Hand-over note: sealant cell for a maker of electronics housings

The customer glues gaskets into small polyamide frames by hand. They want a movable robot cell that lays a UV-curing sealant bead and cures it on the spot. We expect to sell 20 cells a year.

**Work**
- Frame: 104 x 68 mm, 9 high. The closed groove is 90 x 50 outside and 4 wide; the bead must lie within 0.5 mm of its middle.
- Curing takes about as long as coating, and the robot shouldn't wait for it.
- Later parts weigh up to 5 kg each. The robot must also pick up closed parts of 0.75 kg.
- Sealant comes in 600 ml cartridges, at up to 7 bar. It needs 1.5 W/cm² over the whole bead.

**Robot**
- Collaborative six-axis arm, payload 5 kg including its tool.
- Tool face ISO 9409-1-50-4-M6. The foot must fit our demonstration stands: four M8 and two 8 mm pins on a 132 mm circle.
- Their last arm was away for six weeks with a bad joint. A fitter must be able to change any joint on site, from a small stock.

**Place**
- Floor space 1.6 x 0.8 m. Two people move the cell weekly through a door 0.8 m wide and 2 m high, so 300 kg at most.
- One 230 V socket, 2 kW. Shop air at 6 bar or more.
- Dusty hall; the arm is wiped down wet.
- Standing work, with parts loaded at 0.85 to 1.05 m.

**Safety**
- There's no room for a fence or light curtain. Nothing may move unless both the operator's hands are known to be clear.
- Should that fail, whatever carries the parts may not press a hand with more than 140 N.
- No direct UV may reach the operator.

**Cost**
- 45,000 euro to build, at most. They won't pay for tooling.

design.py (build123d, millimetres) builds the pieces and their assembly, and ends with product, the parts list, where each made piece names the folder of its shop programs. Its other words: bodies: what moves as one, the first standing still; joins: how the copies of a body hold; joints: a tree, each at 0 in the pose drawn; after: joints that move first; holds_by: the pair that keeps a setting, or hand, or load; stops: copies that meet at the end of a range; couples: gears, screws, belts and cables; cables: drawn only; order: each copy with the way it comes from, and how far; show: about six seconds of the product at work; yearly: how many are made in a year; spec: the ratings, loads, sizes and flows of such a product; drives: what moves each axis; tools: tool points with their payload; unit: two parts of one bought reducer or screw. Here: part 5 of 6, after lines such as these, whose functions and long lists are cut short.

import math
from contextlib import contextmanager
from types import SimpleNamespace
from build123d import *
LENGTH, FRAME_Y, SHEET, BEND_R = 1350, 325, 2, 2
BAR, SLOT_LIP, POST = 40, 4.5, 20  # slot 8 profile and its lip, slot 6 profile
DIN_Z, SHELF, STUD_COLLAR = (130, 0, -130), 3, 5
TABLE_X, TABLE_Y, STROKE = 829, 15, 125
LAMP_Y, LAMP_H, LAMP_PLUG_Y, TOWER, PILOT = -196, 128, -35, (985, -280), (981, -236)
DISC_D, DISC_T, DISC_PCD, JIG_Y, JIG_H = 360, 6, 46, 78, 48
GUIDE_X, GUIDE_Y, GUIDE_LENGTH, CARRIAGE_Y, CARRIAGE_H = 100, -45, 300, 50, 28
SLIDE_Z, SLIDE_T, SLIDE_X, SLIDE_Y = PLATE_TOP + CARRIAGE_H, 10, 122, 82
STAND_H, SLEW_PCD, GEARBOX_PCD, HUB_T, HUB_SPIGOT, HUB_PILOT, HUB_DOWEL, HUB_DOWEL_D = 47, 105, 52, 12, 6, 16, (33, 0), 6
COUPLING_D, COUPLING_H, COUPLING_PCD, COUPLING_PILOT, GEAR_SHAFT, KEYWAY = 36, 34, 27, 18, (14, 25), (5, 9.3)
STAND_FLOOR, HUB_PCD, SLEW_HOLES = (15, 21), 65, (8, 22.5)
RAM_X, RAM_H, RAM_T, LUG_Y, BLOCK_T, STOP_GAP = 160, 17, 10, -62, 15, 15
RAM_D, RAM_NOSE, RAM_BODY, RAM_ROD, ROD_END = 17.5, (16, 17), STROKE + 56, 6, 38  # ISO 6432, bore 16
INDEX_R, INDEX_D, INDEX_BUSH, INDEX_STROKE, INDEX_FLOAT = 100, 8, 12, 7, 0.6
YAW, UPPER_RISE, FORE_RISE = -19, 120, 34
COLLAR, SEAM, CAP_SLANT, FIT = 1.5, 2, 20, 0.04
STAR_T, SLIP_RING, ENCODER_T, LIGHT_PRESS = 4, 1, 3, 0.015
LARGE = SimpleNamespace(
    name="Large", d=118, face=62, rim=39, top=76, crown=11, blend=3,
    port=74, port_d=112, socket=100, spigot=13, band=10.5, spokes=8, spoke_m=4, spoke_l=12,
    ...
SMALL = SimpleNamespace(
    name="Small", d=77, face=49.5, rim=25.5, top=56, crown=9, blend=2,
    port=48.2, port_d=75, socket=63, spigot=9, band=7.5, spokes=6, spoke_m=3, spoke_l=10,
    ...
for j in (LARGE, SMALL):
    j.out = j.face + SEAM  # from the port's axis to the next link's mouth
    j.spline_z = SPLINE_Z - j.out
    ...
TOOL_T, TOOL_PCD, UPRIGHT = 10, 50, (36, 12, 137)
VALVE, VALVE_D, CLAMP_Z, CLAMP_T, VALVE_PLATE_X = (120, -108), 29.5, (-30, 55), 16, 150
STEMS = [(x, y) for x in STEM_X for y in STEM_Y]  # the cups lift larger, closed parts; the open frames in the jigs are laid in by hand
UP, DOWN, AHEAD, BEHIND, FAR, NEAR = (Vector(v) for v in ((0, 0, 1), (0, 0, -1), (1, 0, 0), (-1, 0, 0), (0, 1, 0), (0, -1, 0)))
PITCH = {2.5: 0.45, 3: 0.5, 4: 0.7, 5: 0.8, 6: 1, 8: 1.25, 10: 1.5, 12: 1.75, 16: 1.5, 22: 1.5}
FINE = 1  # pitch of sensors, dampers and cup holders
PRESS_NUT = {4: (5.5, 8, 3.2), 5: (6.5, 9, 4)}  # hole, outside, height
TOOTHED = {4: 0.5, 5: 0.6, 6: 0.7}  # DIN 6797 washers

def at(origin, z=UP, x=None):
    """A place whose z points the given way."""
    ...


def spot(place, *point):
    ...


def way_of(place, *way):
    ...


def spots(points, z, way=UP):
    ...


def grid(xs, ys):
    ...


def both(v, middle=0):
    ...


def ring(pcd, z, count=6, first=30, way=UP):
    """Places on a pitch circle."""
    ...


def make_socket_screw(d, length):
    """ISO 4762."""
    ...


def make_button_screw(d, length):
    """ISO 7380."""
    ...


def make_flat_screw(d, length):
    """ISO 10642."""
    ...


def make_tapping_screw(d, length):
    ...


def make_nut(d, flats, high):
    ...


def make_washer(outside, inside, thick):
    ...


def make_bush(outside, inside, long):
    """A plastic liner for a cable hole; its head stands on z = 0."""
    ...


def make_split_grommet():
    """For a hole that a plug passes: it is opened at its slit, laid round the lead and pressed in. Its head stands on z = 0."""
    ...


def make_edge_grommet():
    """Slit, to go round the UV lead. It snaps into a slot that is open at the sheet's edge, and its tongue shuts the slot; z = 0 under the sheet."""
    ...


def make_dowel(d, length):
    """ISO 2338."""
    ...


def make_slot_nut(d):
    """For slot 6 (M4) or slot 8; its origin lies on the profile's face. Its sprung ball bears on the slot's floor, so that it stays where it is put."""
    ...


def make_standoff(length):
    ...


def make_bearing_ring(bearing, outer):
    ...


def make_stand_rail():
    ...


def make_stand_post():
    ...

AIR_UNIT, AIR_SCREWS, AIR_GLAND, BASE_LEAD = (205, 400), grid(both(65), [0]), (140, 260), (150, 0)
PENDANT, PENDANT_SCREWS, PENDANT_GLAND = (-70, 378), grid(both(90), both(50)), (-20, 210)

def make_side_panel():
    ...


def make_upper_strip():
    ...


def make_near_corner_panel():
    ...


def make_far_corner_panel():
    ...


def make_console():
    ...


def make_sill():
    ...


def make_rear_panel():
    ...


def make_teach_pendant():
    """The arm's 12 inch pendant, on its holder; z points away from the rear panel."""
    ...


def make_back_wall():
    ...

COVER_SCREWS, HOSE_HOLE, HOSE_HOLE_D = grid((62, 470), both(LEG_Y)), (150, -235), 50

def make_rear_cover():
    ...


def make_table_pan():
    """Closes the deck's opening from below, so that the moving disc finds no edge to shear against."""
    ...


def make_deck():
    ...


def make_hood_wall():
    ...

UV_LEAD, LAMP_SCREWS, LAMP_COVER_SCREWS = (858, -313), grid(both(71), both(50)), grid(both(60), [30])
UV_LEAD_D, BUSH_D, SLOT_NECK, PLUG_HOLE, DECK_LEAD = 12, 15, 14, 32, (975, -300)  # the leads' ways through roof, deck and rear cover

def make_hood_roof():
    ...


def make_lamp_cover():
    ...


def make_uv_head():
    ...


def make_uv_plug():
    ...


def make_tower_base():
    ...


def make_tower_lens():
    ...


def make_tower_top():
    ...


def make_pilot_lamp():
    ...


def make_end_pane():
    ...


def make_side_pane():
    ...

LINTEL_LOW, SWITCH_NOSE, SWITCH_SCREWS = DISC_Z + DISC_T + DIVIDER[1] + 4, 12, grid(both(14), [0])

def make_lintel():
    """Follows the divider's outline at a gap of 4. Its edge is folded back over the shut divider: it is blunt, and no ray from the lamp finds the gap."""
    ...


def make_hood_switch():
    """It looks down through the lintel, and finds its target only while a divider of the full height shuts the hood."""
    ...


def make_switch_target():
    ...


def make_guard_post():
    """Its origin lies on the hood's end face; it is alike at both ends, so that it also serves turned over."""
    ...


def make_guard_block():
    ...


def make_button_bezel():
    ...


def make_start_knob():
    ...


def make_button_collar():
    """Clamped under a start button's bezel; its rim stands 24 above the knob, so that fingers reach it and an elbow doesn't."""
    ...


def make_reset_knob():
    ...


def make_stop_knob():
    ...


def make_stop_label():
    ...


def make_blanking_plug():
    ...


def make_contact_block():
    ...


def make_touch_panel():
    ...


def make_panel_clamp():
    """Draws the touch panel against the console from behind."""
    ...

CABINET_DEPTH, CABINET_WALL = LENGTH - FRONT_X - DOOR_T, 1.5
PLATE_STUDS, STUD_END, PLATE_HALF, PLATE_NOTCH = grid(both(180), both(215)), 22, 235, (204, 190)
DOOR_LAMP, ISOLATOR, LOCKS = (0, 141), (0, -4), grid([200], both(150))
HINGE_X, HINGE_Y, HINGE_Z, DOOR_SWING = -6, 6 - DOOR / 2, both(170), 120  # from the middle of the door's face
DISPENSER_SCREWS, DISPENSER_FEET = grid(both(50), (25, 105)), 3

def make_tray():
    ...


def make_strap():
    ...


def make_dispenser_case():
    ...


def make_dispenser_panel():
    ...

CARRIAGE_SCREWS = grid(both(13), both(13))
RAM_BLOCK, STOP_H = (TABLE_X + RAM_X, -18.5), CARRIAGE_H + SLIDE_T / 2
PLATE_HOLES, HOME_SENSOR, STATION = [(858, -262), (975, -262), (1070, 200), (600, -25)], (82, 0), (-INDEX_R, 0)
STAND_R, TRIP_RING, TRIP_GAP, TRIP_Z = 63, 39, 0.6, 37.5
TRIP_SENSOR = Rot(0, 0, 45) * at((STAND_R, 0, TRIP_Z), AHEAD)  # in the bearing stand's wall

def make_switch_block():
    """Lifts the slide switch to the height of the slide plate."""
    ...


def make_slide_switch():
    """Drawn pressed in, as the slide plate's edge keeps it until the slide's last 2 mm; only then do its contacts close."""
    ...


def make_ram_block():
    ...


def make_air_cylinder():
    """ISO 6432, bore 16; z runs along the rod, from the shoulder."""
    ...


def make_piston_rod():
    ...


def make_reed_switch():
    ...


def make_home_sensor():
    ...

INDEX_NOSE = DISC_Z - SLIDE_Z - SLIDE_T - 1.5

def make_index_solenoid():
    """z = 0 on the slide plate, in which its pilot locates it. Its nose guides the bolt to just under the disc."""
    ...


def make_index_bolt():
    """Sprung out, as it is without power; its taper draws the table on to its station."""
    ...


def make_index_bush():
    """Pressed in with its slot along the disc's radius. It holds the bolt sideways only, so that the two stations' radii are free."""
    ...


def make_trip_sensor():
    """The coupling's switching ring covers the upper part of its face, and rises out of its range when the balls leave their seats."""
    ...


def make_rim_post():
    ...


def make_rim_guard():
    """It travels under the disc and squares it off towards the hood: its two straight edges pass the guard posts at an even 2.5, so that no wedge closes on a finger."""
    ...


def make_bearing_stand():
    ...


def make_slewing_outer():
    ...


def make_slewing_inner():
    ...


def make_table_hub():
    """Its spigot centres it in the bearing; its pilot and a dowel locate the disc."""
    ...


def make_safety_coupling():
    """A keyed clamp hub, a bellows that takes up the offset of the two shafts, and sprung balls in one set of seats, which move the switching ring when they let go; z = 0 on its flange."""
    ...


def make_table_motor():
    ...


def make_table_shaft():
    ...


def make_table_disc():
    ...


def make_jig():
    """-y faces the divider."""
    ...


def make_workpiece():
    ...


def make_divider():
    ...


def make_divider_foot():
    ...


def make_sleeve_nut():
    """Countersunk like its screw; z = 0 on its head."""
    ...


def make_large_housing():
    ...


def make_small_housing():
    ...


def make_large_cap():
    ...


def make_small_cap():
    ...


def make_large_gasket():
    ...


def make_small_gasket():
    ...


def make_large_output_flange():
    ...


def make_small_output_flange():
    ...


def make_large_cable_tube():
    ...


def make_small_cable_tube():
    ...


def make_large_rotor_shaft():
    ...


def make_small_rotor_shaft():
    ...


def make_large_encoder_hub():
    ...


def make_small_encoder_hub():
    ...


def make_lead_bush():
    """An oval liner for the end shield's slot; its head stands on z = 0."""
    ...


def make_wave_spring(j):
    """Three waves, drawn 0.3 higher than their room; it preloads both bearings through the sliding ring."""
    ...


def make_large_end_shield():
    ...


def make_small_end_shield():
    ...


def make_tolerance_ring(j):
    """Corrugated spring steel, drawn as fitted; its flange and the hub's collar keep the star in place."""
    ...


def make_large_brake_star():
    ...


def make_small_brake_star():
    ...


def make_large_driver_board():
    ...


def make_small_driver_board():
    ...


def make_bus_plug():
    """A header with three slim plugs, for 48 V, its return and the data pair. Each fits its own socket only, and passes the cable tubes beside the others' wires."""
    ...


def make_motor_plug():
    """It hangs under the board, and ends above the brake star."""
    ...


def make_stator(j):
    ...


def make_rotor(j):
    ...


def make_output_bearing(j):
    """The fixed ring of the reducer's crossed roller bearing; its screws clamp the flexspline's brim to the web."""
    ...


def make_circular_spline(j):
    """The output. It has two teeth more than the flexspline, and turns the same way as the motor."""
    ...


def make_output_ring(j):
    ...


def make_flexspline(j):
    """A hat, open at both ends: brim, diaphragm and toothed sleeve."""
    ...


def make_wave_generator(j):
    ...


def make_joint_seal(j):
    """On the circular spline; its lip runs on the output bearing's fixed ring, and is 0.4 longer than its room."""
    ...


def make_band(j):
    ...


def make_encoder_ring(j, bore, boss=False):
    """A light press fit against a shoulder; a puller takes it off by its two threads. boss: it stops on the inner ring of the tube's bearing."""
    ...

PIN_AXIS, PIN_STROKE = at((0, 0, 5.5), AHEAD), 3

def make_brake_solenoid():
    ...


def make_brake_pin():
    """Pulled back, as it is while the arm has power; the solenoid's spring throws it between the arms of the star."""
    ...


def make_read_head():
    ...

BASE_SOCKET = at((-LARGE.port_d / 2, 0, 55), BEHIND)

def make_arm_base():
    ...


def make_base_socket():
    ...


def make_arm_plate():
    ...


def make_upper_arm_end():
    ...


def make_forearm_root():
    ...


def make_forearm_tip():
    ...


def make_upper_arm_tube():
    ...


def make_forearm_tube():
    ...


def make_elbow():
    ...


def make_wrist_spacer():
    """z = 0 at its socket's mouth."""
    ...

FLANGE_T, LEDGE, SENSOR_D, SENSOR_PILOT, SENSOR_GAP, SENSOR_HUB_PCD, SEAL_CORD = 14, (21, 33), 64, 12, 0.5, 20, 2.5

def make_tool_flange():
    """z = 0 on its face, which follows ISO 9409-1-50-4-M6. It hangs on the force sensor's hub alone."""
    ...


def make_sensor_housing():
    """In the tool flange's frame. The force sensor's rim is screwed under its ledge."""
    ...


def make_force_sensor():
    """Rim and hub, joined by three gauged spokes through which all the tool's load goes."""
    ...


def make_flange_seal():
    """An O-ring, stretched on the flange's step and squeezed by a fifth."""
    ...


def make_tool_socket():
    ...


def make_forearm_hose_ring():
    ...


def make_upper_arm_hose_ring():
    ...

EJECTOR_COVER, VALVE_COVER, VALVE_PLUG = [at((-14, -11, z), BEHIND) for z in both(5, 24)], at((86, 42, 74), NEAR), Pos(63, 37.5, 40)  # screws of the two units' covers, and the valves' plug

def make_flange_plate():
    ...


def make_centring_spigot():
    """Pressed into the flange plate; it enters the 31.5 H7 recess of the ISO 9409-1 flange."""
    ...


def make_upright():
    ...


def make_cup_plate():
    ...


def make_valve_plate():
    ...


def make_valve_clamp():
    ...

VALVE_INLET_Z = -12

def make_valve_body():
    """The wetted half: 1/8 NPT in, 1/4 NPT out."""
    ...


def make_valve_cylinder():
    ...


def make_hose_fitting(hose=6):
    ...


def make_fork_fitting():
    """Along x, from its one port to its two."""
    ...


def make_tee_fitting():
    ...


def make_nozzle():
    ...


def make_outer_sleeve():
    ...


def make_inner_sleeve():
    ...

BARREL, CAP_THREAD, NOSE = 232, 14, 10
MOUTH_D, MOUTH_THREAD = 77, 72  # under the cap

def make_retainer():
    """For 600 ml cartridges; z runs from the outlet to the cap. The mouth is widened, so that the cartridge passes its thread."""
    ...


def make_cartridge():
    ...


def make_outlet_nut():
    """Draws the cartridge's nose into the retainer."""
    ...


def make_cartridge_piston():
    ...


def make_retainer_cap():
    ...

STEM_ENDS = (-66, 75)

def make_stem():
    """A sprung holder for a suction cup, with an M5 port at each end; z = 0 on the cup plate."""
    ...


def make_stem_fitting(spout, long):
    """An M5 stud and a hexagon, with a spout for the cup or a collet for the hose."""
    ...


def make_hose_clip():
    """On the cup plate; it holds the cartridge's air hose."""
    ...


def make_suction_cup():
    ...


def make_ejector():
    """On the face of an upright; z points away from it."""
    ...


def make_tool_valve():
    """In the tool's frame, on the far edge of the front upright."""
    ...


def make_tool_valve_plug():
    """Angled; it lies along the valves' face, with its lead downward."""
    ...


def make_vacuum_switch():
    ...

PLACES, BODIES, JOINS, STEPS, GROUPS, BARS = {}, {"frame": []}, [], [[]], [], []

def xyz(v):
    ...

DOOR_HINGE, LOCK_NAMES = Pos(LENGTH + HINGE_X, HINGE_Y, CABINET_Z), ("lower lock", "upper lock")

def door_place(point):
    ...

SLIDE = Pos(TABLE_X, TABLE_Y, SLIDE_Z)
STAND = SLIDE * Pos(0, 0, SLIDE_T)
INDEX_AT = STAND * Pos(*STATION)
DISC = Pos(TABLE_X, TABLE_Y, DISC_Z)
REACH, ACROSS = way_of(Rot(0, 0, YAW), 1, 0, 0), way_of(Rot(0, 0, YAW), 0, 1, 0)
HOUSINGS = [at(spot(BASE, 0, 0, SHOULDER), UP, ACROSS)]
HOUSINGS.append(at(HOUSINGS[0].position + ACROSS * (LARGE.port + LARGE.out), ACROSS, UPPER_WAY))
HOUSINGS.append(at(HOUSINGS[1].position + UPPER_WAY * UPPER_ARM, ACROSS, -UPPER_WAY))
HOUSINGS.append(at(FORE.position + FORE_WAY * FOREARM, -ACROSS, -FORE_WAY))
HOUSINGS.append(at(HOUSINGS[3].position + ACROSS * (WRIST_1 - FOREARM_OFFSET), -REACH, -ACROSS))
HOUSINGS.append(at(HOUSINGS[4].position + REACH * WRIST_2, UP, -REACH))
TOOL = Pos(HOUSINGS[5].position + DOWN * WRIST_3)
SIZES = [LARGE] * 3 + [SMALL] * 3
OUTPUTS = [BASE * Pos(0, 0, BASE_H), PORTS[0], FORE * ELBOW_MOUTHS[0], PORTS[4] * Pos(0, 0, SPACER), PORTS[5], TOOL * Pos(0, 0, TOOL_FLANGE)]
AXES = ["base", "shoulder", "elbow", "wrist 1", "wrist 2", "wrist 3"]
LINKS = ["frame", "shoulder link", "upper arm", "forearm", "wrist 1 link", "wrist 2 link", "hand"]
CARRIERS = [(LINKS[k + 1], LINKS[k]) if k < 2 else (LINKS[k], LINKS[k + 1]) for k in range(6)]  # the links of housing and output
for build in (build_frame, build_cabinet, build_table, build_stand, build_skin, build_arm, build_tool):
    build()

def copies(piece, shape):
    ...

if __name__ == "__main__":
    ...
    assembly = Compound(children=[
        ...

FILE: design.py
        *copies("Switch block", make_switch_block()),  # Switch block
        *copies("Slide switch", make_slide_switch()),  # Slide switch
        *copies("Home sensor", make_home_sensor()),  # Home sensor
        *copies("Index solenoid", make_index_solenoid()),  # Index solenoid
        *copies("Index bolt", make_index_bolt()),  # Index bolt
        *copies("Rim post", make_rim_post()),  # Rim post
        *copies("Trip sensor", make_trip_sensor()),  # Trip sensor
        *copies("Fine nut M8", make_nut(8, 13, 4)),  # Fine nut M8
        *copies("Fine nut M12", make_nut(12, 17, 6)),  # Fine nut M12
        *copies("Air cylinder", make_air_cylinder()),  # Air cylinder
        *copies("Piston rod", make_piston_rod()),  # Piston rod
        *copies("Reed switch", make_reed_switch()),  # Reed switch
        *copies("Ram block", make_ram_block()),  # Ram block
        *copies("Nose nut", make_nut(RAM_NOSE[0], 22, 6)),  # Nose nut
        *copies("Rod nut", make_nut(RAM_ROD, 10, 3.2)),  # Rod nut
        *copies("Bearing stand", make_bearing_stand()),  # Bearing stand
        *copies("Table motor", make_table_motor()),  # Table motor
        *copies("Table shaft", make_table_shaft()),  # Table shaft
        *copies("Safety coupling", make_safety_coupling()),  # Safety coupling
        *copies("Slewing outer ring", make_slewing_outer()),  # Slewing outer ring
        *copies("Slewing inner ring", make_slewing_inner()),  # Slewing inner ring
        *copies("Table hub", make_table_hub()),  # Table hub
        *copies("Rear cover", make_rear_cover()),  # Rear cover
        *copies("Hose bush", make_bush(HOSE_HOLE_D, 44, 6)),  # Hose bush
        *copies("Arm plate", make_arm_plate()),  # Arm plate
        *copies("Thick washer M8", make_washer(21, 8.4, 4)),  # Thick washer M8
        *copies("Stand post", make_stand_post()),  # Stand post
        *copies("Stand rail", make_stand_rail()),  # Stand rail
        *copies("Tray", make_tray()),  # Tray
        *copies("Dispenser case", make_dispenser_case()),  # Dispenser case
        *copies("Dispenser panel", make_dispenser_panel()),  # Dispenser panel
        *copies("Strap", make_strap()),  # Strap
        *copies("Washer M6", make_washer(12, 6.4, 1.6)),  # Washer M6
        *copies("Rear panel", make_rear_panel()),  # Rear panel
        *copies("Teach pendant", make_teach_pendant()),  # Teach pendant
        *copies("Back wall", make_back_wall()),  # Back wall
        *copies("Slot nut M4", make_slot_nut(4)),  # Slot nut M4
        *copies("Side panel", make_side_panel()),  # Side panel
        *copies("Upper strip", make_upper_strip()),  # Upper strip
        *copies("Near corner panel", make_near_corner_panel()),  # Near corner panel
        *copies("Far corner panel", make_far_corner_panel()),  # Far corner panel
        *copies("Sill", make_sill()),  # Sill
        *copies("Console", make_console()),  # Console
        *copies("Button bezel", make_button_bezel()),  # Button bezel
        *copies("Button collar", make_button_collar()),  # Button collar
        *copies("Start knob", make_start_knob()),  # Start knob
        *copies("Contact block", make_contact_block()),  # Contact block
        *copies("Reset knob", make_reset_knob()),  # Reset knob
        *copies("Stop label", make_stop_label()),  # Stop label
        *copies("Stop knob", make_stop_knob()),  # Stop knob
        *copies("Stop bezel", make_button_bezel()),  # Stop bezel
        *copies("Stop contact block", make_contact_block()),  # Stop contact block
        *copies("Blanking plug", make_blanking_plug()),  # Blanking plug
        *copies("Touch panel", make_touch_panel()),  # Touch panel
        *copies("Panel clamp", make_panel_clamp()),  # Panel clamp
        *copies("Deck", make_deck()),  # Deck
        *copies("Table pan", make_table_pan()),  # Table pan
        *copies("Hood switch", make_hood_switch()),  # Hood switch
        *copies("Toothed washer M5", make_washer(10, 5.3, TOOTHED[5])),  # Toothed washer M5
        *copies("Table disc", make_table_disc()),  # Table disc

        *copies("Index bush", make_index_bush()),  # Index bush
        *copies("Rim guard", make_rim_guard()),  # Rim guard
        *copies("Switch target", make_switch_target()),  # Switch target
        *copies("Washer M5", make_washer(10, 5.3, 1)),  # Washer M5
        *copies("Divider", make_divider()),  # Divider
        *copies("Divider foot", make_divider_foot()),  # Divider foot
        *copies("Sleeve nut M4", make_sleeve_nut()),  # Sleeve nut M4
        *copies("Jig", make_jig()),  # Jig
        *copies("Workpiece", make_workpiece()),  # Workpiece
        *copies("Panel bush", make_bush(BUSH_D, 12.4, SHEET)),  # Panel bush
        *copies("Split grommet", make_split_grommet()),  # Split grommet
        *copies("Edge grommet", make_edge_grommet()),  # Edge grommet
        *copies("Hood wall", make_hood_wall()),  # Hood wall
        *copies("Guard block", make_guard_block()),  # Guard block
        *copies("Side pane", make_side_pane()),  # Side pane
        *copies("Guard post", make_guard_post()),  # Guard post
        *copies("End pane", make_end_pane()),  # End pane
        *copies("Lintel", make_lintel()),  # Lintel
        *copies("Hood roof", make_hood_roof()),  # Hood roof
        *copies("UV head", make_uv_head()),  # UV head
        *copies("Lamp cover", make_lamp_cover()),  # Lamp cover
        *copies("UV plug", make_uv_plug()),  # UV plug
        *copies("Tower base", make_tower_base()),  # Tower base
        *copies("Tower lens", make_tower_lens()),  # Tower lens
        *copies("Tower top", make_tower_top()),  # Tower top
        *copies("Pilot lamp", make_pilot_lamp()),  # Pilot lamp
        *copies("Dowel 8x24", make_dowel(8, 24)),  # Dowel 8x24
        *copies("Arm base", make_arm_base()),  # Arm base
        *copies("Base socket", make_base_socket()),  # Base socket
        *copies("Large housing", make_large_housing()),  # Large housing
        *copies("Large stator", make_stator(LARGE)),  # Large stator
        *copies("Large rotor shaft", make_large_rotor_shaft()),  # Large rotor shaft
        *copies("Large rotor", make_rotor(LARGE)),  # Large rotor
        *copies("Large bearing inner", make_bearing_ring(LARGE.bearing, outer=False)),  # Large bearing inner
        *copies("Large bearing outer", make_bearing_ring(LARGE.bearing, outer=True)),  # Large bearing outer
        *copies("Large wave spring", make_wave_spring(LARGE)),  # Large wave spring
        *copies("Large end shield", make_large_end_shield()),  # Large end shield
        *copies("Lead bush", make_lead_bush()),  # Lead bush
        *copies("Standoff M3x20", make_standoff(20)),  # Standoff M3x20
        *copies("Large tolerance ring", make_tolerance_ring(LARGE)),  # Large tolerance ring
        *copies("Large brake star", make_large_brake_star()),  # Large brake star
        *copies("Large encoder hub", make_large_encoder_hub()),  # Large encoder hub
        *copies("Large tube bearing inner", make_bearing_ring(LARGE.tube_bearing, outer=False)),  # Large tube bearing inner
        *copies("Large tube bearing outer", make_bearing_ring(LARGE.tube_bearing, outer=True)),  # Large tube bearing outer
        *copies("Large motor encoder ring", make_encoder_ring(LARGE, LARGE.sleeve)),  # Large motor encoder ring
        *copies("Large circular spline", make_circular_spline(LARGE)),  # Large circular spline
        *copies("Large output bearing", make_output_bearing(LARGE)),  # Large output bearing
        *copies("Large output ring", make_output_ring(LARGE)),  # Large output ring
        *copies("Large flexspline", make_flexspline(LARGE)),  # Large flexspline
        *copies("Large wave generator", make_wave_generator(LARGE)),  # Large wave generator
        *copies("Large output flange", make_large_output_flange()),  # Large output flange
        *copies("Large cable tube", make_large_cable_tube()),  # Large cable tube
        *copies("Large cable bush", make_bush(LARGE.tube[1], 12.5, 1.5)),  # Large cable bush
        *copies("Large seal", make_joint_seal(LARGE)),  # Large seal
        *copies("Large output encoder ring", make_encoder_ring(LARGE, LARGE.journal - LIGHT_PRESS, boss=True)),  # Large output encoder ring
        *copies("Brake solenoid", make_brake_solenoid()),  # Brake solenoid
        *copies("Brake pin", make_brake_pin()),  # Brake pin
        *copies("Read head", make_read_head()),  # Read head
        *copies("Large driver board", make_large_driver_board()),  # Large driver board
        *copies("Bus plug", make_bus_plug()),  # Bus plug
        *copies("Motor plug", make_motor_plug()),  # Motor plug
        *copies("Standoff M3x10", make_standoff(10)),  # Standoff M3x10
        *copies("Large cap", make_large_cap()),  # Large cap
        *copies("Large gasket", make_large_gasket()),  # Large gasket
        *copies("Cap bolt", make_socket_screw(3, 10)),  # Cap bolt
        *copies("Large band", make_band(LARGE)),  # Large band
        *copies("Upper arm end", make_upper_arm_end()),  # Upper arm end
        *copies("Upper arm tube", make_upper_arm_tube()),  # Upper arm tube
        *copies("Dowel 4x10", make_dowel(4, 10)),  # Dowel 4x10
        *copies("Upper arm hose ring", make_upper_arm_hose_ring()),  # Upper arm hose ring
        *copies("Elbow", make_elbow()),  # Elbow
        *copies("Forearm root", make_forearm_root()),  # Forearm root
        *copies("Forearm tube", make_forearm_tube()),  # Forearm tube
        *copies("Forearm tip", make_forearm_tip()),  # Forearm tip
        *copies("Forearm hose ring", make_forearm_hose_ring()),  # Forearm hose ring
        *copies("Small housing", make_small_housing()),  # Small housing
        *copies("Small stator", make_stator(SMALL)),  # Small stator
        *copies("Small rotor shaft", make_small_rotor_shaft()),  # Small rotor shaft
        *copies("Small rotor", make_rotor(SMALL)),  # Small rotor
        *copies("Small bearing inner", make_bearing_ring(SMALL.bearing, outer=False)),  # Small bearing inner
        *copies("Small bearing outer", make_bearing_ring(SMALL.bearing, outer=True)),  # Small bearing outer
        *copies("Small wave spring", make_wave_spring(SMALL)),  # Small wave spring
        *copies("Small end shield", make_small_end_shield()),  # Small end shield
        *copies("Small tolerance ring", make_tolerance_ring(SMALL)),  # Small tolerance ring
        *copies("Small brake star", make_small_brake_star()),  # Small brake star
        *copies("Small encoder hub", make_small_encoder_hub()),  # Small encoder hub
        *copies("Small tube bearing inner", make_bearing_ring(SMALL.tube_bearing, outer=False)),  # Small tube bearing inner
        *copies("Small tube bearing outer", make_bearing_ring(SMALL.tube_bearing, outer=True)),  # Small tube bearing outer
        *copies("Small motor encoder ring", make_encoder_ring(SMALL, SMALL.sleeve)),  # Small motor encoder ring
        *copies("Small circular spline", make_circular_spline(SMALL)),  # Small circular spline
        *copies("Small output bearing", make_output_bearing(SMALL)),  # Small output bearing
        *copies("Small output ring", make_output_ring(SMALL)),  # Small output ring
        *copies("Small flexspline", make_flexspline(SMALL)),  # Small flexspline
        *copies("Small wave generator", make_wave_generator(SMALL)),  # Small wave generator
        *copies("Small output flange", make_small_output_flange()),  # Small output flange
        *copies("Small cable tube", make_small_cable_tube()),  # Small cable tube
        *copies("Small cable bush", make_bush(SMALL.tube[1], 6.4, 1.5)),  # Small cable bush
        *copies("Small seal", make_joint_seal(SMALL)),  # Small seal
        *copies("Small output encoder ring", make_encoder_ring(SMALL, SMALL.journal - LIGHT_PRESS, boss=True)),  # Small output encoder ring
        *copies("Small driver board", make_small_driver_board()),  # Small driver board
        *copies("Standoff M3x15", make_standoff(15)),  # Standoff M3x15
        *copies("Small cap", make_small_cap()),  # Small cap
        *copies("Small gasket", make_small_gasket()),  # Small gasket
        *copies("Small band", make_band(SMALL)),  # Small band
        *copies("Wrist spacer", make_wrist_spacer()),  # Wrist spacer
        *copies("Small grey band", make_band(SMALL)),  # Small grey band
        *copies("Tool flange", make_tool_flange()),  # Tool flange
        *copies("Flange seal", make_flange_seal()),  # Flange seal
        *copies("Force sensor", make_force_sensor()),  # Force sensor
        *copies("Sensor housing", make_sensor_housing()),  # Sensor housing
        *copies("Tool socket", make_tool_socket()),  # Tool socket
        *copies("Flange plate", make_flange_plate()),  # Flange plate
        *copies("Centring spigot", make_centring_spigot()),  # Centring spigot
        *copies("Dowel 6x12", make_dowel(6, 12)),  # Dowel 6x12
        *copies("Upright", make_upright()),  # Upright
        *copies("Ejector", make_ejector()),  # Ejector
        *copies("Tool valve", make_tool_valve()),  # Tool valve
        *copies("Tool valve plug", make_tool_valve_plug()),  # Tool valve plug
        *copies("Valve plate", make_valve_plate()),  # Valve plate
        *copies("Valve clamp", make_valve_clamp()),  # Valve clamp
        *copies("Clamp bolt", make_socket_screw(4, 20)),  # Clamp bolt
        *copies("Valve body", make_valve_body()),  # Valve body
        *copies("Valve cylinder", make_valve_cylinder()),  # Valve cylinder
        *copies("Valve lock nut", make_nut(22, 24, 9)),  # Valve lock nut
        *copies("Nut M4", make_nut(4, 7, 3.2)),  # Nut M4
        *copies("Nozzle", make_nozzle()),  # Nozzle
        *copies("Hose fitting", make_hose_fitting()),  # Hose fitting
        *copies("Cup plate", make_cup_plate()),  # Cup plate
        *copies("Vacuum switch", make_vacuum_switch()),  # Vacuum switch
        *copies("Stem", make_stem()),  # Stem
        *copies("Stem fitting", make_stem_fitting(8, 5)),  # Stem fitting
        *copies("Cup fitting", make_stem_fitting(5, 8)),  # Cup fitting
        *copies("Suction cup", make_suction_cup()),  # Suction cup
        *copies("Hose clip", make_hose_clip()),  # Hose clip
        *copies("Inner sleeve", make_inner_sleeve()),  # Inner sleeve
        *copies("Retainer", make_retainer()),  # Retainer
        *copies("Cartridge", make_cartridge()),  # Cartridge
        *copies("Cartridge piston", make_cartridge_piston()),  # Cartridge piston
        *copies("Retainer cap", make_retainer_cap()),  # Retainer cap
        *copies("Outlet nut", make_outlet_nut()),  # Outlet nut
        *copies("Air fitting", make_hose_fitting(4)),  # Air fitting
        *copies("Outer sleeve", make_outer_sleeve()),  # Outer sleeve
        *copies("Fork fitting", make_fork_fitting()),  # Fork fitting
        *copies("Tee fitting", make_tee_fitting()),  # Tee fitting
        *copies("Button screw M4x10", make_button_screw(4, 10)),  # Button screw M4x10
        *copies("Button screw M3x6", make_button_screw(3, 6)),  # Button screw M3x6
        *copies("Button screw M4x12", make_button_screw(4, 12)),  # Button screw M4x12
        *copies("Button screw M4x6", make_button_screw(4, 6)),  # Button screw M4x6
        *copies("Button screw M4x8", make_button_screw(4, 8)),  # Button screw M4x8
        *copies("Button screw M5x10", make_button_screw(5, 10)),  # Button screw M5x10
        *copies("Button screw M5x12", make_button_screw(5, 12)),  # Button screw M5x12
        *copies("Button screw M6x12", make_button_screw(6, 12)),  # Button screw M6x12
        *copies("Button screw M8x16", make_button_screw(8, 16)),  # Button screw M8x16
        *copies("Button screw M8x18", make_button_screw(8, 18)),  # Button screw M8x18
        *copies("Button screw M8x20", make_button_screw(8, 20)),  # Button screw M8x20
        *copies("Flat screw M3x10", make_flat_screw(3, 10)),  # Flat screw M3x10
        *copies("Flat screw M4x12", make_flat_screw(4, 12)),  # Flat screw M4x12
        *copies("Flat screw M4x25", make_flat_screw(4, 25)),  # Flat screw M4x25
        *copies("Flat screw M5x20", make_flat_screw(5, 20)),  # Flat screw M5x20
        *copies("Flat screw M5x25", make_flat_screw(5, 25)),  # Flat screw M5x25
        *copies("Socket screw M2.5x6", make_socket_screw(2.5, 6)),  # Socket screw M2.5x6
        *copies("Socket screw M3x16", make_socket_screw(3, 16)),  # Socket screw M3x16
        *copies("Socket screw M3x22", make_socket_screw(3, 22)),  # Socket screw M3x22
        *copies("Socket screw M4x12", make_socket_screw(4, 12)),  # Socket screw M4x12
        *copies("Socket screw M4x16", make_socket_screw(4, 16)),  # Socket screw M4x16
        *copies("Socket screw M4x18", make_socket_screw(4, 18)),  # Socket screw M4x18
        *copies("Socket screw M4x20", make_socket_screw(4, 20)),  # Socket screw M4x20
        *copies("Socket screw M4x25", make_socket_screw(4, 25)),  # Socket screw M4x25
        *copies("Socket screw M4x35", make_socket_screw(4, 35)),  # Socket screw M4x35
        *copies("Socket screw M4x55", make_socket_screw(4, 55)),  # Socket screw M4x55
        *copies("Socket screw M5x10", make_socket_screw(5, 10)),  # Socket screw M5x10
        *copies("Socket screw M5x12", make_socket_screw(5, 12)),  # Socket screw M5x12
        *copies("Socket screw M5x16", make_socket_screw(5, 16)),  # Socket screw M5x16
        *copies("Socket screw M5x20", make_socket_screw(5, 20)),  # Socket screw M5x20
        *copies("Socket screw M5x25", make_socket_screw(5, 25)),  # Socket screw M5x25
        *copies("Socket screw M5x45", make_socket_screw(5, 45)),  # Socket screw M5x45
        *copies("Socket screw M5x55", make_socket_screw(5, 55)),  # Socket screw M5x55
        *copies("Socket screw M5x65", make_socket_screw(5, 65)),  # Socket screw M5x65
        *copies("Socket screw M6x16", make_socket_screw(6, 16)),  # Socket screw M6x16
        *copies("Socket screw M6x20", make_socket_screw(6, 20)),  # Socket screw M6x20
        *copies("Socket screw M8x25", make_socket_screw(8, 25)),  # Socket screw M8x25
        *copies("Socket screw M8x30", make_socket_screw(8, 30)),  # Socket screw M8x30
        *copies("Tapping screw 3.5x13", make_tapping_screw(3.5, 13)),  # Tapping screw 3.5x13
        *copies("Tapping screw 3.5x16", make_tapping_screw(3.5, 16)),  # Tapping screw 3.5x16
        *copies("Tapping screw 3.5x19", make_tapping_screw(3.5, 19)),  # Tapping screw 3.5x19
    ])


# ================================================================ product

GREY, BRIGHT, BLACK, WHITE, ARM_GREY = "#bcbdb8 paint", "aluminium", "black plastic", "white plastic", "#77777a paint"
STEEL, PROFILE, MACHINED, CAST, PRINT = "steel DC01", "aluminium 6063-T6", "aluminium 6061-T6", "aluminium A356", "PA12"


def sized(*names):
    return [f"{j.name} {name}" for name in names for j in (LARGE, SMALL)]


MADE = [
    (PROFILE, BRIGHT, ["Rear leg", "Middle leg", "Front leg", "Console post", "Rear rail", "Main rail", "Cross rail", "Short rail", "Stand rail", "Stand post", "Deck post", "Hood post"]),
    (STEEL, GREY, ["Side panel", "Upper strip", "Near corner panel", "Far corner panel", "Console", "Sill", "Rear panel", "Back wall", "Rear cover", "Deck", "Hood wall", "Hood roof", "Lintel"]),
    (STEEL, "black paint", ["Tray", "Table pan", "Rim guard"]),
    ("galvanised steel DX51D", "zinc steel", ["Mounting plate", "Main shelf", "Rear shelf", "Cable bracket"]),
    ("mild steel S235", "black paint", ["Foot plate"]),
    ("mild steel S235", "zinc steel", ["Table disc"]),
    ("stainless steel 304", "stainless steel", sized("brake star", "cable tube")),
    ("alloy steel 42CrMo4", "steel", sized("rotor shaft", "encoder hub")),
    (MACHINED, BRIGHT, ["Main plate", "Arm plate", "Slide plate", "Stop block", "Switch block", "Ram block", "Ram lug", "Rim post", "Bearing stand", "Table hub", "Arm base", "Upper arm end", "Forearm root", "Forearm tip", "Upper arm tube", "Forearm tube",
                        "Tool flange", "Sensor housing", "Centring spigot", "Flange plate", "Upright", "Cup plate", "Valve plate", *sized("output flange", "end shield")]),
    (MACHINED, ARM_GREY, ["Wrist spacer"]),
    (CAST, ARM_GREY, ["Elbow", *sized("housing")]),
    (PRINT, "#b5d3d8 paint", sized("cap")),
    (PRINT, WHITE, ["Lamp cover", "Jig", "Divider foot"]),
    (PRINT, BLACK, ["Button collar", "Guard post", "Guard block", "Strap", "Forearm hose ring", "Upper arm hose ring", "Valve clamp", "Outer sleeve", "Inner sleeve"]),
    ("acrylic", WHITE, ["Divider"]),
    ("acrylic", "#5fc3dc clear", ["End pane", "Side pane"]),
    ("foam", "#d0d8d8 rubber", sized("gasket")),
    ("FR4", "green", sized("driver board")),
]


def thread(d, start, end, male=False, pitch=None):
    return {"male": male, "d": d, "pitch": pitch or PITCH[d], "from": xyz(start), "to": xyz(end)}


def axial(d, z0, z1, male=False, pitch=None):
    return [thread(d, (0, 0, z0), (0, 0, z1), male, pitch)]


def tapped(d, places, z0, z1, pitch=None):
    return [thread(d, spot(p, 0, 0, z0), spot(p, 0, 0, z1), pitch=pitch) for p in places]


def bought(name, finish, grams, material=None, threads=None, **more):
    return {"bought": name, "finish": finish, "grams": grams, **({"material": material} if material else {}), **({"threads": threads} if threads else {}), **more}


BARREL_22, NUT_22 = axial(22, 0, -16, True), axial(22, 0, -16)
CASTOR, BUTTON, ENCLOSURE, SWITCH = "swivel castor 100 mm with brake, M8 stud", "momentary push button 22 mm, 24 V, one normally-open and one normally-closed contact", "wall cabinet 500 x 500 x 210, IP55, with hinged door and four M8 collar studs", "door isolator switch 230 V 25 A"
TOWER_LIGHT, DISPENSING, VALVE_UNIT = "signal tower 50 mm, LED 24 V 3 W", "dispense valve controller 24 V 20 W", "piston dispense valve 7 bar, air 4.8 to 6.2 bar, with suck-back"
GUIDE, CYLINDER, GEAR_MOTOR = "linear guide size 15, rail 300 with two carriages", "air cylinder ISO 6432, 16 x 125", "closed-loop stepper motor NEMA 23, 48 V 4 A, with planetary gearbox 20:1, 5 arcmin of backlash"
SEALANT, BRAKE, SIGNAL = "sealant cartridge 600 ml, filled", "brake solenoid 48 V 2 W with sprung pin", "pilot lamp 22 mm, white LED 24 V"
LOCK, INDEX = "quarter-turn lock, double bit, with cam", "solenoid index bolt 24 V 10 W, hardened pin 8 mm, sprung out, stroke 7, with a switch that reports it home"
TOOL_VALVES = "two solenoid valves 3/2, 24 V 1 W, on their bracket, with an M8 plug"
STOP = "emergency stop button 22 mm, 24 V, ISO 13850: latching 40 mm mushroom, turn to release, two direct-opening normally-closed contacts"
BOUGHT = {
    "Gusset": bought("die-cast angle bracket 40 x 40, slot 8", "#8f9092 paint", 38, "aluminium A380"),
    "Levelling foot": bought("levelling foot 80 mm, M12", "chrome", 330, "steel", axial(12, 33, 100, True)),
    "Castor fork": bought(CASTOR, "#23272b plastic", 420, "steel", axial(8, 0, 11, True)),
    "Castor wheel": bought(CASTOR, "#23272b rubber", 260),
    "Arm controller": bought("arm control box, 230 V in, 48 V out through two monitored contactors, 20 A at peak with an electronic trip and a braking resistor, "
                             "with two-channel inputs for emergency stop and safeguard stop, category 3, and a stop output", "#9a9da0 paint", 12000, "steel"),
    "UV controller": bought("UV LED controller 230 V 900 W, with fan, start input, exposure timer and two-channel interlock", "white paint", 9500, "steel"),
    "Air unit": bought("air service unit G1/4: coupling, lockable shut-off, 5 um filter, locked regulator, gauge, two-channel dump and soft-start valve 24 V 3 W, pressure switch",
                       "#d8d8d8 paint", 1700, "aluminium", tapped(5, spots(AIR_SCREWS, 0), 0, 10)),
    "Valve island": bought("valve island, four solenoid valves 24 V 1 W with regulators and throttles; the slide's two, an enabling valve and a 5/3 with a closed centre, have a supply of their own", "#d8d8d8 paint", 1100, "aluminium"),
    "Cabinet": bought(ENCLOSURE, "#b9b9b7 paint", 9500, "steel", [thread(8, (CABINET_WALL + STUD_COLLAR, y, z), (STUD_END, y, z), True) for y, z in PLATE_STUDS]),
    "Cabinet door": bought(ENCLOSURE, "#b9b9b7 paint", 3400, "steel"),
    "Air booster": bought("air booster 2:1 in a case, with a locked 7 bar regulator, a 7 bar relief valve, and a vent valve at its outlet that its inlet air holds shut", "#d8d8d8 paint", 1800, "aluminium"),
    "Loom clamp": bought("self-adhesive cable clamp with tie", BLACK, 10, "PA6"),
    "Hinge pin": bought(ENCLOSURE, "zinc steel", 44, "steel"),
    "DIN rail": bought("top-hat rail EN 60715 35 x 7.5, 400 long", "zinc steel", 140, "steel"),
    "Residual breaker": bought("residual current breaker 230 V 16 A 30 mA, DIN rail clip", WHITE, 220),
    "Circuit breakers": bought("four circuit breakers 230 V 6 A, DIN rail clip", WHITE, 480),
    "Supply 24 V": bought("power supply 230 V to 24 V 10 A, fused, DIN rail clip", BRIGHT, 1000),
    "Supply 48 V": bought("power supply 230 V to 48 V 5 A, fused, DIN rail clip", BRIGHT, 900),
    "Logic controller": bought("logic controller 24 V 12 W, DIN rail clip", "#4a5560 plastic", 420),
    "Safety relay": bought("two-channel safety relay 24 V 3 W, with five contacts, DIN rail clip", "yellow plastic", 200),
    "Hood relay": bought("two-channel safety relay for a guard switch, 24 V 3 W, DIN rail clip", "yellow plastic", 200),
    "Two-hand relay": bought("two-hand control relay, type III C, 24 V 3 W, with its contact block: six safety contacts, one signal contact and a feedback input, DIN rail clip", "yellow plastic", 380),
    "Network switch": bought("network switch 24 V 3 W, DIN rail clip", "#4a5560 plastic", 170),
    "Table driver": bought("closed-loop stepper driver 48 V 6 A, with a 24 V logic supply, DIN rail clip", BLACK, 450),
    "Terminals": bought("terminal blocks with earth terminals, DIN rail clip", "grey plastic", 300),
    "Contactor pair": bought("two safety contactors 12 A, coil 24 V, DIN rail clip", "grey plastic", 700),
    "Filter fan": bought("clip-in filter fan 24 V 5 W", "#c9c9c7 plastic", 550),
    "Outlet filter": bought("clip-in outlet filter", "#c9c9c7 plastic", 250),
    "Cable gland": bought("cable gland M22 x 1.5, with an insert for its cables", "grey plastic", 14, "PA6", axial(22, 0, -10, True)),
    "Mains inlet": bought("locking appliance inlet 230 V 16 A, with earth, for a plug 26 across", BLACK, 25, None, BARREL_22),
    "Earth lug": bought("ring terminal M4, 2.5 mm2", "tin", 1, "copper"),
    "Frame earth lug": bought("ring terminal M6, 2.5 mm2", "tin", 1.2, "copper"),
    "Thick washer M8": bought("thick washer M8, DIN 7349", "zinc steel", 9, "steel"),
    "Sleeve nut M4": bought("countersunk sleeve nut M4 x 15 with hexagon socket", "zinc steel", 1.6, "steel", axial(4, -15, -4)),
    "Cap bolt": bought("sealing screw M3 x 10, with an O-ring under its socket head", "stainless steel", 0.9, "stainless steel", axial(3, 0, -10, True)),
    "Nose nut": bought("cylinder nose nut M16 x 1.5", "zinc steel", 10, "steel", axial(RAM_NOSE[0], 0, 6)),
    "Rod nut": bought("thin nut M6", "zinc steel", 1.5, "steel", axial(RAM_ROD, 0, 3.2)),
    "Hose bush": bought("cable bush for a 50 mm hole", BLACK, 4, "PA6"),
    "Panel bush": bought("cable bush for a 15 mm hole", BLACK, 0.3, "PA6"),
    "Split grommet": bought("slit grommet for a 32 mm hole and a 6 mm lead", "black rubber", 7, "rubber EPDM"),
    "Edge grommet": bought("slit slide-in grommet for a 15 mm edge slot and a 12 mm lead", "black rubber", 1.5, "rubber EPDM"),
    "Teach pendant": bought("teach pendant 12 inch, 24 V 12 W, with stop button and holder", "#5a5d60 plastic", 1900, None, tapped(5, spots(PENDANT_SCREWS, 0), 0, 10)),
    "Panel nut": bought("ring nut M22", BLACK, 3, "PA6", axial(22, 0, 5)),
    "Contact block": bought(BUTTON, BLACK, 35, None, NUT_22),
    "Door lamp": bought(SIGNAL, WHITE, 20, None, BARREL_22),
    "Lamp block": bought(SIGNAL, BLACK, 30, None, NUT_22),
    "Isolator plate": bought(SWITCH, "#e8b020 plastic", 40, None, BARREL_22),
    "Isolator knob": bought(SWITCH, "#a82820 plastic", 35),
    "Isolator switch": bought(SWITCH, BLACK, 160, None, NUT_22),
    "Door lock": bought(LOCK, "#dcdcda plastic", 20, None, BARREL_22),
    "Lock spindle": bought(LOCK, "blackened steel", 13, "zinc"),
    "Lock cam": bought(LOCK, "zinc steel", 20, "steel"),
    "Button bezel": bought(BUTTON, BLACK, 15, None, BARREL_22),
    "Start knob": bought(BUTTON, "#3fb568 plastic", 8),
    "Reset knob": bought(BUTTON, "#2f62b0 plastic", 3),
    "Stop knob": bought(STOP, "#d8303c plastic", 18),
    "Stop bezel": bought(STOP, BLACK, 20, None, BARREL_22),
    "Stop contact block": bought(STOP, BLACK, 40, None, NUT_22),
    "Stop label": bought("emergency stop backing disc 60 mm", "yellow plastic", 2),
    "Blanking plug": bought("blanking plug 22 mm", "#3a3a3c plastic", 7, None, BARREL_22),
    "Touch panel": bought("touch panel 4 inch, 24 V 3 W", "#9b9ca6 plastic", 360, None, tapped(4, spots(grid([0], both(50)), 0), -33, -23)),
    "Panel clamp": bought("fixing clamp of the touch panel", "zinc steel", 90, "steel"),
    "Guide rail": bought(GUIDE, "steel", 430, "steel"),
    "Carriage": bought(GUIDE, "steel", 180, "steel", tapped(4, spots(CARRIAGE_SCREWS, CARRIAGE_H), 0, -8)),
    "Shock absorber": bought("shock absorber M10 x 1 with end stop", "blackened steel", 25, "steel", axial(10, -40, 5, True, FINE)),
    "Home sensor": bought("inductive sensor M12 x 1, 4 mm range, 24 V", "chrome", 30, "brass", axial(12, -SLIDE_T, 40, True, FINE)),
    "Trip sensor": bought("inductive sensor M8 x 1, 1.5 mm range, 24 V", "chrome", 14, "brass", axial(8, TRIP_RING / 2 + TRIP_GAP - STAND_R, 8, True, FINE)),
    "Index solenoid": bought(INDEX, "zinc steel", 230, "steel"),
    "Index bolt": bought(INDEX, "steel", 13, "steel"),
    "Slide switch": bought("position switch EN 50047 with roller plunger, 24 V, two direct-opening contacts", BLACK, 80),
    "Index bush": bought(f"hardened and ground slotted locating bush 8 x 12 x 6, slot {INDEX_D + 2 * INDEX_FLOAT:g} long", "steel", 3, "steel"),
    "Air cylinder": bought(CYLINDER, "stainless steel", 110, "stainless steel", axial(RAM_NOSE[0], 0, RAM_NOSE[1], True)),
    "Piston rod": bought(CYLINDER, "chrome", 42, "stainless steel", axial(RAM_ROD, ROD_END - 16, ROD_END, True)),
    "Reed switch": bought("reed switch 24 V with band clip", BLACK, 12),
    "Table motor": bought(GEAR_MOTOR, "black paint", 2300, "steel", tapped(5, ring(GEARBOX_PCD, 0, 4, 45), 0, -10)),
    "Table shaft": bought(GEAR_MOTOR, "steel", 75, "steel"),
    "Safety coupling": bought("backlash-free ball-detent safety coupling with bellows and clamp hub, bore 14, lets go at 1.5 N m, sealed setting, with a steel switching ring", BRIGHT, 110, "aluminium",
                              tapped(4, ring(COUPLING_PCD, 0, 4, 45), 0, -9)),
    "Hood switch": bought("coded non-contact safety switch 24 V, two channels, on within 6 mm, for wiring in series", "yellow plastic", 30, None, tapped(3, spots(SWITCH_SCREWS, 0), 0, 10)),
    "Switch target": bought("coded target 20 x 8 x 5 of the safety switch", WHITE, 1.5),
    "Slewing outer ring": bought("crossed roller bearing RU85, 55 x 120 x 15", "steel", 600, "steel"),
    "Slewing inner ring": bought("crossed roller bearing RU85, 55 x 120 x 15", "steel", 400, "steel", tapped(5, ring(HUB_PCD, 0, *SLEW_HOLES), 15, 0)),
    "Workpiece": bought("polyamide frame that takes the gasket", BLACK, 25, "PA6", prop=True),
    "Dispenser case": bought(DISPENSING, "#1668b8 paint", 1300, "steel", tapped(4, spots(DISPENSER_SCREWS, 0), -DISPENSER_FEET, 5)),
    "Dispenser panel": bought(DISPENSING, "#15181c paint", 200, "steel"),
    "UV head": bought("UV LED flood head 127 x 127, 385 nm, 2.1 W/cm2 at its window, with lenses that keep its light within 15 degrees, fans and thermal cut-out", "white paint", 4200, "aluminium",
                      tapped(4, spots(LAMP_SCREWS, 0), 0, 10) + tapped(4, spots(LAMP_COVER_SCREWS, LAMP_H), 0, -10) + [thread(22, (0, LAMP_PLUG_Y, LAMP_H + 18), (0, LAMP_PLUG_Y, LAMP_H), True)]),
    "UV plug": bought("angled round plug of the UV lead", "#9c948c paint", 120, "zinc", axial(22, 5, 18)),
    "Tower base": bought(TOWER_LIGHT, "#cfd0ca plastic", 70, None, BARREL_22),
    "Tower lens": bought(TOWER_LIGHT, "#8cffd0 plastic", 35),
    "Tower top": bought(TOWER_LIGHT, "#cfd0ca plastic", 100),
    "Pilot lamp": bought("pilot lamp M12, green LED 24 V", "#1a8c30 plastic", 12, None, axial(12, 0, -14, True, FINE)),
    "Brake solenoid": bought(BRAKE, "zinc steel", 11, "steel"),
    "Brake pin": bought(BRAKE, "steel", 0.57, "steel"),
    "Lead bush": bought("oval cable bush for a 14 x 7 slot", BLACK, 0.2, "PA6"),
    "Read head": bought("two-track magnetic encoder read head, 3.3 V", BLACK, 3),
    "Bus plug": bought("keyed header with three slim plugs, two 20 A contacts for 48 V and a pair for RS-485", "#e8e4d8 plastic", 2),
    "Motor plug": bought("keyed plug and socket, three 20 A contacts at 4 mm, 10 high", BLACK, 1.5),
    "Small grey band": bought("flat rubber band 73 x 9", "#707073 rubber", 3, "rubber NBR"),
    "Force sensor": bought("six-axis force and torque sensor 64 mm, spoked, 200 N, 20 N m, with tool interface, 48 V in, 24 V out", BRIGHT, 50, "aluminium",
                           tapped(4, ring(TOOL_PCD, 0, 6, 45), LEDGE[0], FLANGE_T + SENSOR_GAP)),
    "Flange seal": bought("O-ring 59 x 2.5", "black rubber", 1.2, "rubber NBR"),
    "Base socket": bought("round socket M16 x 1.5 with its plug, two 20 A contacts for 48 V and two for RS-485", "chrome", 60, "brass", axial(16, 0, -12, True)),
    "Tool socket": bought("M8 socket, 8 pins, with angled plug", "#7fd09a plastic", 12, None, axial(8, 0, -9, True, FINE)),
    "Ejector": bought("vacuum ejector with silencer", BLACK, 45, None, tapped(3, EJECTOR_COVER, 0, -8)),
    "Tool valve": bought(TOOL_VALVES, BLACK, 125, None, tapped(3, [VALVE_COVER], 0, -8)),
    "Tool valve plug": bought(TOOL_VALVES, "chrome", 5),
    "Vacuum switch": bought("vacuum switch M5, 24 V", "#d84850 plastic", 15, None, axial(5, 0, -8, True)),
    "Stem": bought("sprung suction cup holder M10, with a check valve that shuts when its cup finds no face", "blackened steel", 40, "steel",
                   axial(10, -60, 40, True, FINE) + axial(5, STEM_ENDS[0], STEM_ENDS[0] + 6) + axial(5, STEM_ENDS[1], STEM_ENDS[1] - 6)),
    "Stem fitting": bought("push-in fitting M5, 4 mm", "chrome", 3.5, "brass", axial(5, 0, -4, True)),
    "Cup fitting": bought("suction cup fitting M5", BRIGHT, 1.5, "aluminium", axial(5, 0, -4, True)),
    "Suction cup": bought("bellows suction cup 16 mm", "#e03040 rubber", 1, "silicone"),
    "Valve body": bought(VALVE_UNIT, "stainless steel", 90, "aluminium", axial(13, -42, -32, pitch=1.41) + [thread(9.7, (-VALVE_D / 2, 0, VALVE_INLET_Z), (-6, 0, VALVE_INLET_Z), pitch=0.94)]),
    "Valve cylinder": bought(VALVE_UNIT, "black paint", 120, "aluminium", axial(22, 66, 78, True, FINE)),
    "Valve lock nut": bought("lock nut M22 x 1 of the valve's stroke adjuster", "stainless steel", 9, "stainless steel", axial(22, 0, 9, pitch=FINE)),
    "Nozzle": bought("steel nozzle 3 mm in a 1/4 NPT adapter", "stainless steel", 30, "stainless steel", axial(13, -42, -34, True, 1.41)),
    "Hose fitting": bought("push-in fitting 1/8 NPT, 6 mm", "chrome", 10, "brass", axial(9.7, 0, -7, True, 0.94)),
    "Air fitting": bought("push-in fitting 1/8 NPT, 4 mm", BLACK, 8, "brass", axial(9.7, 0, -7, True, 0.94)),
    "Clamp bolt": bought("thread-forming screw for plastics 4 x 20, socket head", "zinc steel", 2.5, "steel", axial(4, 0, -20, True, -1.8)),
    "Fork fitting": bought("push-in Y fitting, 4 mm", "#a9ada0 plastic", 4),
    "Tee fitting": bought("push-in T fitting, 4 mm", "#a9ada0 plastic", 4),
    "Retainer": bought("cartridge retainer 600 ml, 7 bar", BRIGHT, 290, "aluminium", axial(MOUTH_THREAD, BARREL, BARREL - CAP_THREAD - 2, pitch=1.5)),
    "Retainer cap": bought("retainer cap with seal, 7 bar", "#2f5fa8 plastic", 130, None, axial(MOUTH_THREAD, BARREL, BARREL - CAP_THREAD, True, 1.5) + axial(9.7, BARREL + 18, BARREL + 8, pitch=0.94)),
    "Cartridge": bought(SEALANT, WHITE, 690, "HDPE", axial(9.7, -NOSE, 8 - NOSE, pitch=0.94) + axial(16, -NOSE, 2, True)),
    "Outlet nut": bought("fluted nut M16 x 1.5 for the cartridge's nose", BLACK, 2.5, "PA6", axial(16, -NOSE, 2)),
    "Hose clip": bought("screw-on clip for a 4 mm hose", BLACK, 1, "PA6"),
    "Cartridge piston": bought(SEALANT, WHITE, 12, "HDPE"),
    **{f"Slot nut M{d}": bought(f"slot nut M{d} with spring ball, slot {6 if d == 4 else 8}, serrated", "zinc steel", grams, "steel", axial(d, top, bottom)) for d, grams, top, bottom in ((4, 2, -0.8, -4.8), (6, 11, -2.5, -11.5), (8, 10, -SLOT_LIP, -11.5))},
    **{f"Press nut M{d}": bought(f"self-clinching nut M{d}", "zinc steel", d / 3, "steel", axial(d, -1.4, high)) for d, (_, _, high) in PRESS_NUT.items()},

    **{f"Fine nut M{d}": bought(f"thin nut M{d} x 1", "zinc steel", d * d / 27, "steel", axial(d, 0, d / 2, pitch=FINE)) for d in (8, 10, 12)},
    **{f"Toothed washer M{d}": bought(f"toothed lock washer M{d}, DIN 6797 A", "zinc steel", d * thick / 12, "steel") for d, thick in TOOTHED.items()},
    **{f"Standoff M3x{n}": bought(f"hexagon spacer M3 x {n}, male and female", "brass", n // 5, "brass", axial(3, 0, -10, True) + axial(3, n, max(3, n - 10))) for n in (10, 15, 20)},
    **{name: {"bought": standard} for name, standard in (("Washer M5", "ISO7089 M5"), ("Washer M6", "ISO7089 M6"), ("Nut M4", "ISO4032 M4"), ("Nut M8", "ISO4032 M8"), ("Washer M8", "ISO7089 M8"), ("Thin nut M12", "ISO4035 M12"), ("Dowel 8x24", "ISO2338 8x24"), ("Dowel 6x12", "ISO2338 6x12"), ("Dowel 4x10", "ISO2338 4x10"))},
    **{name: {"bought": {"Socket": "ISO4762", "Button": "ISO7380", "Flat": "ISO10642", "Tapping": "TAPPING"}[name.split()[0]] + " " + name.split()[2], "finish": "zinc steel"} for name in PLACES if " screw " in name},
}
for j, size, motor, bearing, slip, (spline, race, ring_g, hat, wave, stator, rotor) in (
        (LARGE, 25, "frameless brushless motor 76 mm, 48 V, 0.11 N m/A, 18 A peak", 6805, 2, (170, 490, 400, 120, 130, 470, 100)),
        (SMALL, 14, "frameless brushless motor 50 mm, 48 V, 0.07 N m/A, 5 A peak", 6802, 0.4, (48, 178, 108, 44, 32, 130, 30))):
    reducer = f"strain wave reducer size {size}, hat type, {'standard' if j is LARGE else 'high-torque'} series, 100:1, simple unit {j.gear_d} x {j.gear_h} with crossed roller output bearing"
    tube_bearing = {"bought": "BEARING 6803"} if j is LARGE else bought("shielded deep groove ball bearing 6700, 10 x 15 x 4", "steel", 1, "steel")
    BOUGHT.update({
        f"{j.name} circular spline": bought(reducer, "steel", spline, "steel"),
        f"{j.name} output bearing": bought(reducer, "steel", race, "steel"),
        f"{j.name} output ring": bought(reducer, "steel", ring_g, "steel", tapped(j.out_m, ring(j.out_pcd, 0, *j.out_holes), j.race_z, j.gear_z - j.brim - 1)),
        f"{j.name} flexspline": bought(reducer, "steel", hat, "steel"),
        f"{j.name} wave generator": bought(reducer, "steel", wave, "steel"),
        f"{j.name} stator": bought(motor, "copper", stator, "steel"),
        f"{j.name} rotor": bought(motor, "blackened steel", rotor, "steel"),
        f"{j.name} bearing inner": {"bought": f"BEARING {bearing}"},
        f"{j.name} bearing outer": {"bought": f"BEARING {bearing}"},
        f"{j.name} wave spring": bought(f"wave spring washer for bearing {bearing}, {j.spring_t} thick, {2 * size} N at 1.5", "blackened steel", size / 40, "spring steel", flexible=True),
        f"{j.name} tube bearing inner": tube_bearing,
        f"{j.name} tube bearing outer": tube_bearing,
        f"{j.name} tolerance ring": bought(f"flanged tolerance ring, bore {j.sleeve}, slips at {slip} N m", "stainless steel", size / 20, "stainless steel"),
        f"{j.name} cable bush": bought(f"cable bush for a {j.tube[1]} mm hole", BLACK, j.tube[1] / 80, "PA6"),
        f"{j.name} seal": bought(f"V-ring seal {j.spline_d} mm", "black rubber", 2, "rubber NBR"),
        f"{j.name} band": bought(f"flat rubber band {j.port_d - 2} x {j.band + COLLAR:g}", "black rubber", size // 4, "rubber NBR"),
        f"{j.name} motor encoder ring": bought(f"magnetic encoder ring, incremental, bore {j.sleeve}", "blackened steel", size - 6, "steel"),
        f"{j.name} output encoder ring": bought(f"magnetic encoder ring, absolute, bore {j.tube_bearing[0]}", "blackened steel", size - 6, "steel")})

POSE = [YAW, -UPPER_RISE, UPPER_RISE - FORE_RISE, FORE_RISE - 90, -90, YAW]
TURNS = [UP, ACROSS, ACROSS, ACROSS, REACH, DOWN]
# Rated: the reducers' limits for average torque; they bear peaks of 157 and 36 N m. The small motor gives its 14 N m with 2.5 A.
# With the flexspline fixed and the circular spline as the output, a 100:1 unit gives 101:1.
RATIO, RATED, PEAK = 101, {"Large": 108, "Small": 14}, {"Large": 150, "Small": 28}
PLANNED = {"Slide plate": {"threads": tapped(12, spots([HOME_SENSOR], 0), SLIDE_T, 0, FINE)}, "Cup plate": {"threads": tapped(10, spots(STEMS, 0), TOOL_T, 0, FINE)},
           "Stop block": {"threads": tapped(10, [at((0, 0, STOP_H), FAR)], *both(BLOCK_T / 2), FINE)}, "Arm base": {"threads": tapped(16, [BASE_SOCKET], 0, -11)},
           "Bearing stand": {"threads": tapped(8, [TRIP_SENSOR], 0, 45 - STAND_R, FINE)}, "Ram lug": {"threads": tapped(RAM_ROD, [at((0, 0, RAM_H - CARRIAGE_H), FAR)], *both(BLOCK_T / 2))}}
NUMBER = [k % 3 + 1 for k in range(6)]

product = {
    "name": "Sealant dispensing robot cell",
    "yearly": 20,
    "pieces": {**{name: {"folder": name.lower().replace(" ", "_"), "material": material, "finish": finish, **PLANNED.get(name, {})} for material, finish, names in MADE for name in names}, **BOUGHT},
    "bodies": BODIES,
    "joins": JOINS,
    # The arm's ranges are those of its joints. In the cell the controller narrows them, since cart, tool and hoses are in the way
    "joints": [
        {"name": "door", "type": "hinge", "on": "frame", "moves": "door", "at": xyz(spot(DOOR_HINGE, 0, 0, HINGE_Z[0])), "axis": xyz(DOWN), "range": [0, DOOR_SWING], "after": dict.fromkeys(LOCK_NAMES, 90), "holds_by": "hand"},
        *[{"name": name, "type": "hinge", "on": "door", "moves": name, "at": xyz(spot(door_place(lock), 0, 0, -8)), "axis": xyz(AHEAD), "range": [0, 90],
           "holds_by": [f"Door lock-{n}", f"Lock spindle-{n}"]} for n, (name, lock) in enumerate(zip(LOCK_NAMES, LOCKS), 1)],
        {"name": "transfer", "type": "slide", "on": "frame", "moves": "slide", "at": xyz(SLIDE.position), "axis": xyz(NEAR), "range": [0, STROKE]},
        {"name": "index", "type": "slide", "on": "slide", "moves": "index", "at": xyz(spot(INDEX_AT, 0, 0, INDEX_NOSE - 10)), "axis": xyz(DOWN), "range": [0, INDEX_STROKE], "holds_by": ["Index solenoid-1", "Index bolt-1"]},
        {"name": "table", "type": "hinge", "on": "slide", "moves": "table", "at": xyz(spot(STAND, 0, 0, STAND_H)), "axis": xyz(UP), "range": [-180, 180], "after": {"index": INDEX_STROKE}},
        *[{"name": AXES[k], "type": "hinge", "on": LINKS[k], "moves": LINKS[k + 1], "at": xyz(spot(OUTPUTS[k], 0, 0, 15)), "axis": xyz(TURNS[k]), "range": [-360 - POSE[k], 360 - POSE[k]]} for k in range(6)],
        *[{"name": AXES[k] + " rotor", "type": "hinge", "on": CARRIERS[k][0], "moves": AXES[k] + " rotor", "at": xyz(HOUSINGS[k].position), "axis": xyz(TURNS[k] * (-1 if k < 2 else 1))} for k in range(6)],
        *[{"name": AXES[k] + " brake", "type": "slide", "on": CARRIERS[k][0], "moves": AXES[k] + " brake", "at": xyz(spot(place * PIN_AXIS, 0, 0, 7)), "axis": xyz(-way_of(place * PIN_AXIS)),
           "range": [0, PIN_STROKE], "holds_by": [f"Brake solenoid-{k + 1}", f"Brake pin-{k + 1}"]} for k, place in enumerate(PLACES["Brake solenoid"])]],
    "stops": [{"joint": "transfer", "at": end, "between": ["Slide plate-1", f"Shock absorber-{n}"]} for end, n in ((STROKE, 1), (0, 2))]
             + [{"joint": "door", "at": end, "between": ["Cabinet door-1", "Cabinet-1"]} for end in (0, DOOR_SWING)],
    "couples": [{"follows": AXES[k] + " rotor", "drive": AXES[k], "ratio": RATIO, "between": [f"{j.name} wave generator-{n}", f"{j.name} circular spline-{n}"], "unit": True} for k, (j, n) in enumerate(zip(SIZES, NUMBER))],
    # A hand may take 140 N. The cylinder gives 100 N at 5 bar and 121 N at the locked regulator's 6 bar.
    # Indexing takes 0.6 N m. The coupling lets go at 1.5 N m: 100 N where the divider crosses the lintel nearest to the axis, 15 mm out.
    # On station the index bolt alone holds the table, within 0.04 at a radius of 100; the motor has no brake, so that no stop trips the coupling.
    "drives": [
        {"joint": "transfer", "by": ["Air cylinder-1", "Piston rod-1"], "rated": 100, "peak": 121, "speed": 100},
        {"joint": "table", "by": ["Table motor-1", "Table shaft-1"], "rated": 1.2, "peak": 1.5, "speed": 60},
        {"joint": "index", "by": ["Index solenoid-1", "Index bolt-1"], "rated": 6, "peak": 12, "speed": 100},
        *[{"joint": axis, "by": [f"{j.name} stator-{n}", f"{j.name} rotor-{n}"], "rated": RATED[j.name], "peak": PEAK[j.name], "speed": 180, "brake": True} for axis, j, n in zip(AXES, SIZES, NUMBER)]],
    # With its flange level, wrist 1 carries 11.6 N m, and 13.8 with the cups loaded.
    "tools": [{"on": "Tool flange-1", "at": xyz(TOOL.position), "payload_kg": 5}, {"on": "Table disc-1", "at": xyz(spot(DISC, 0, JIG_Y, JIG_H)), "payload_kg": 5}],
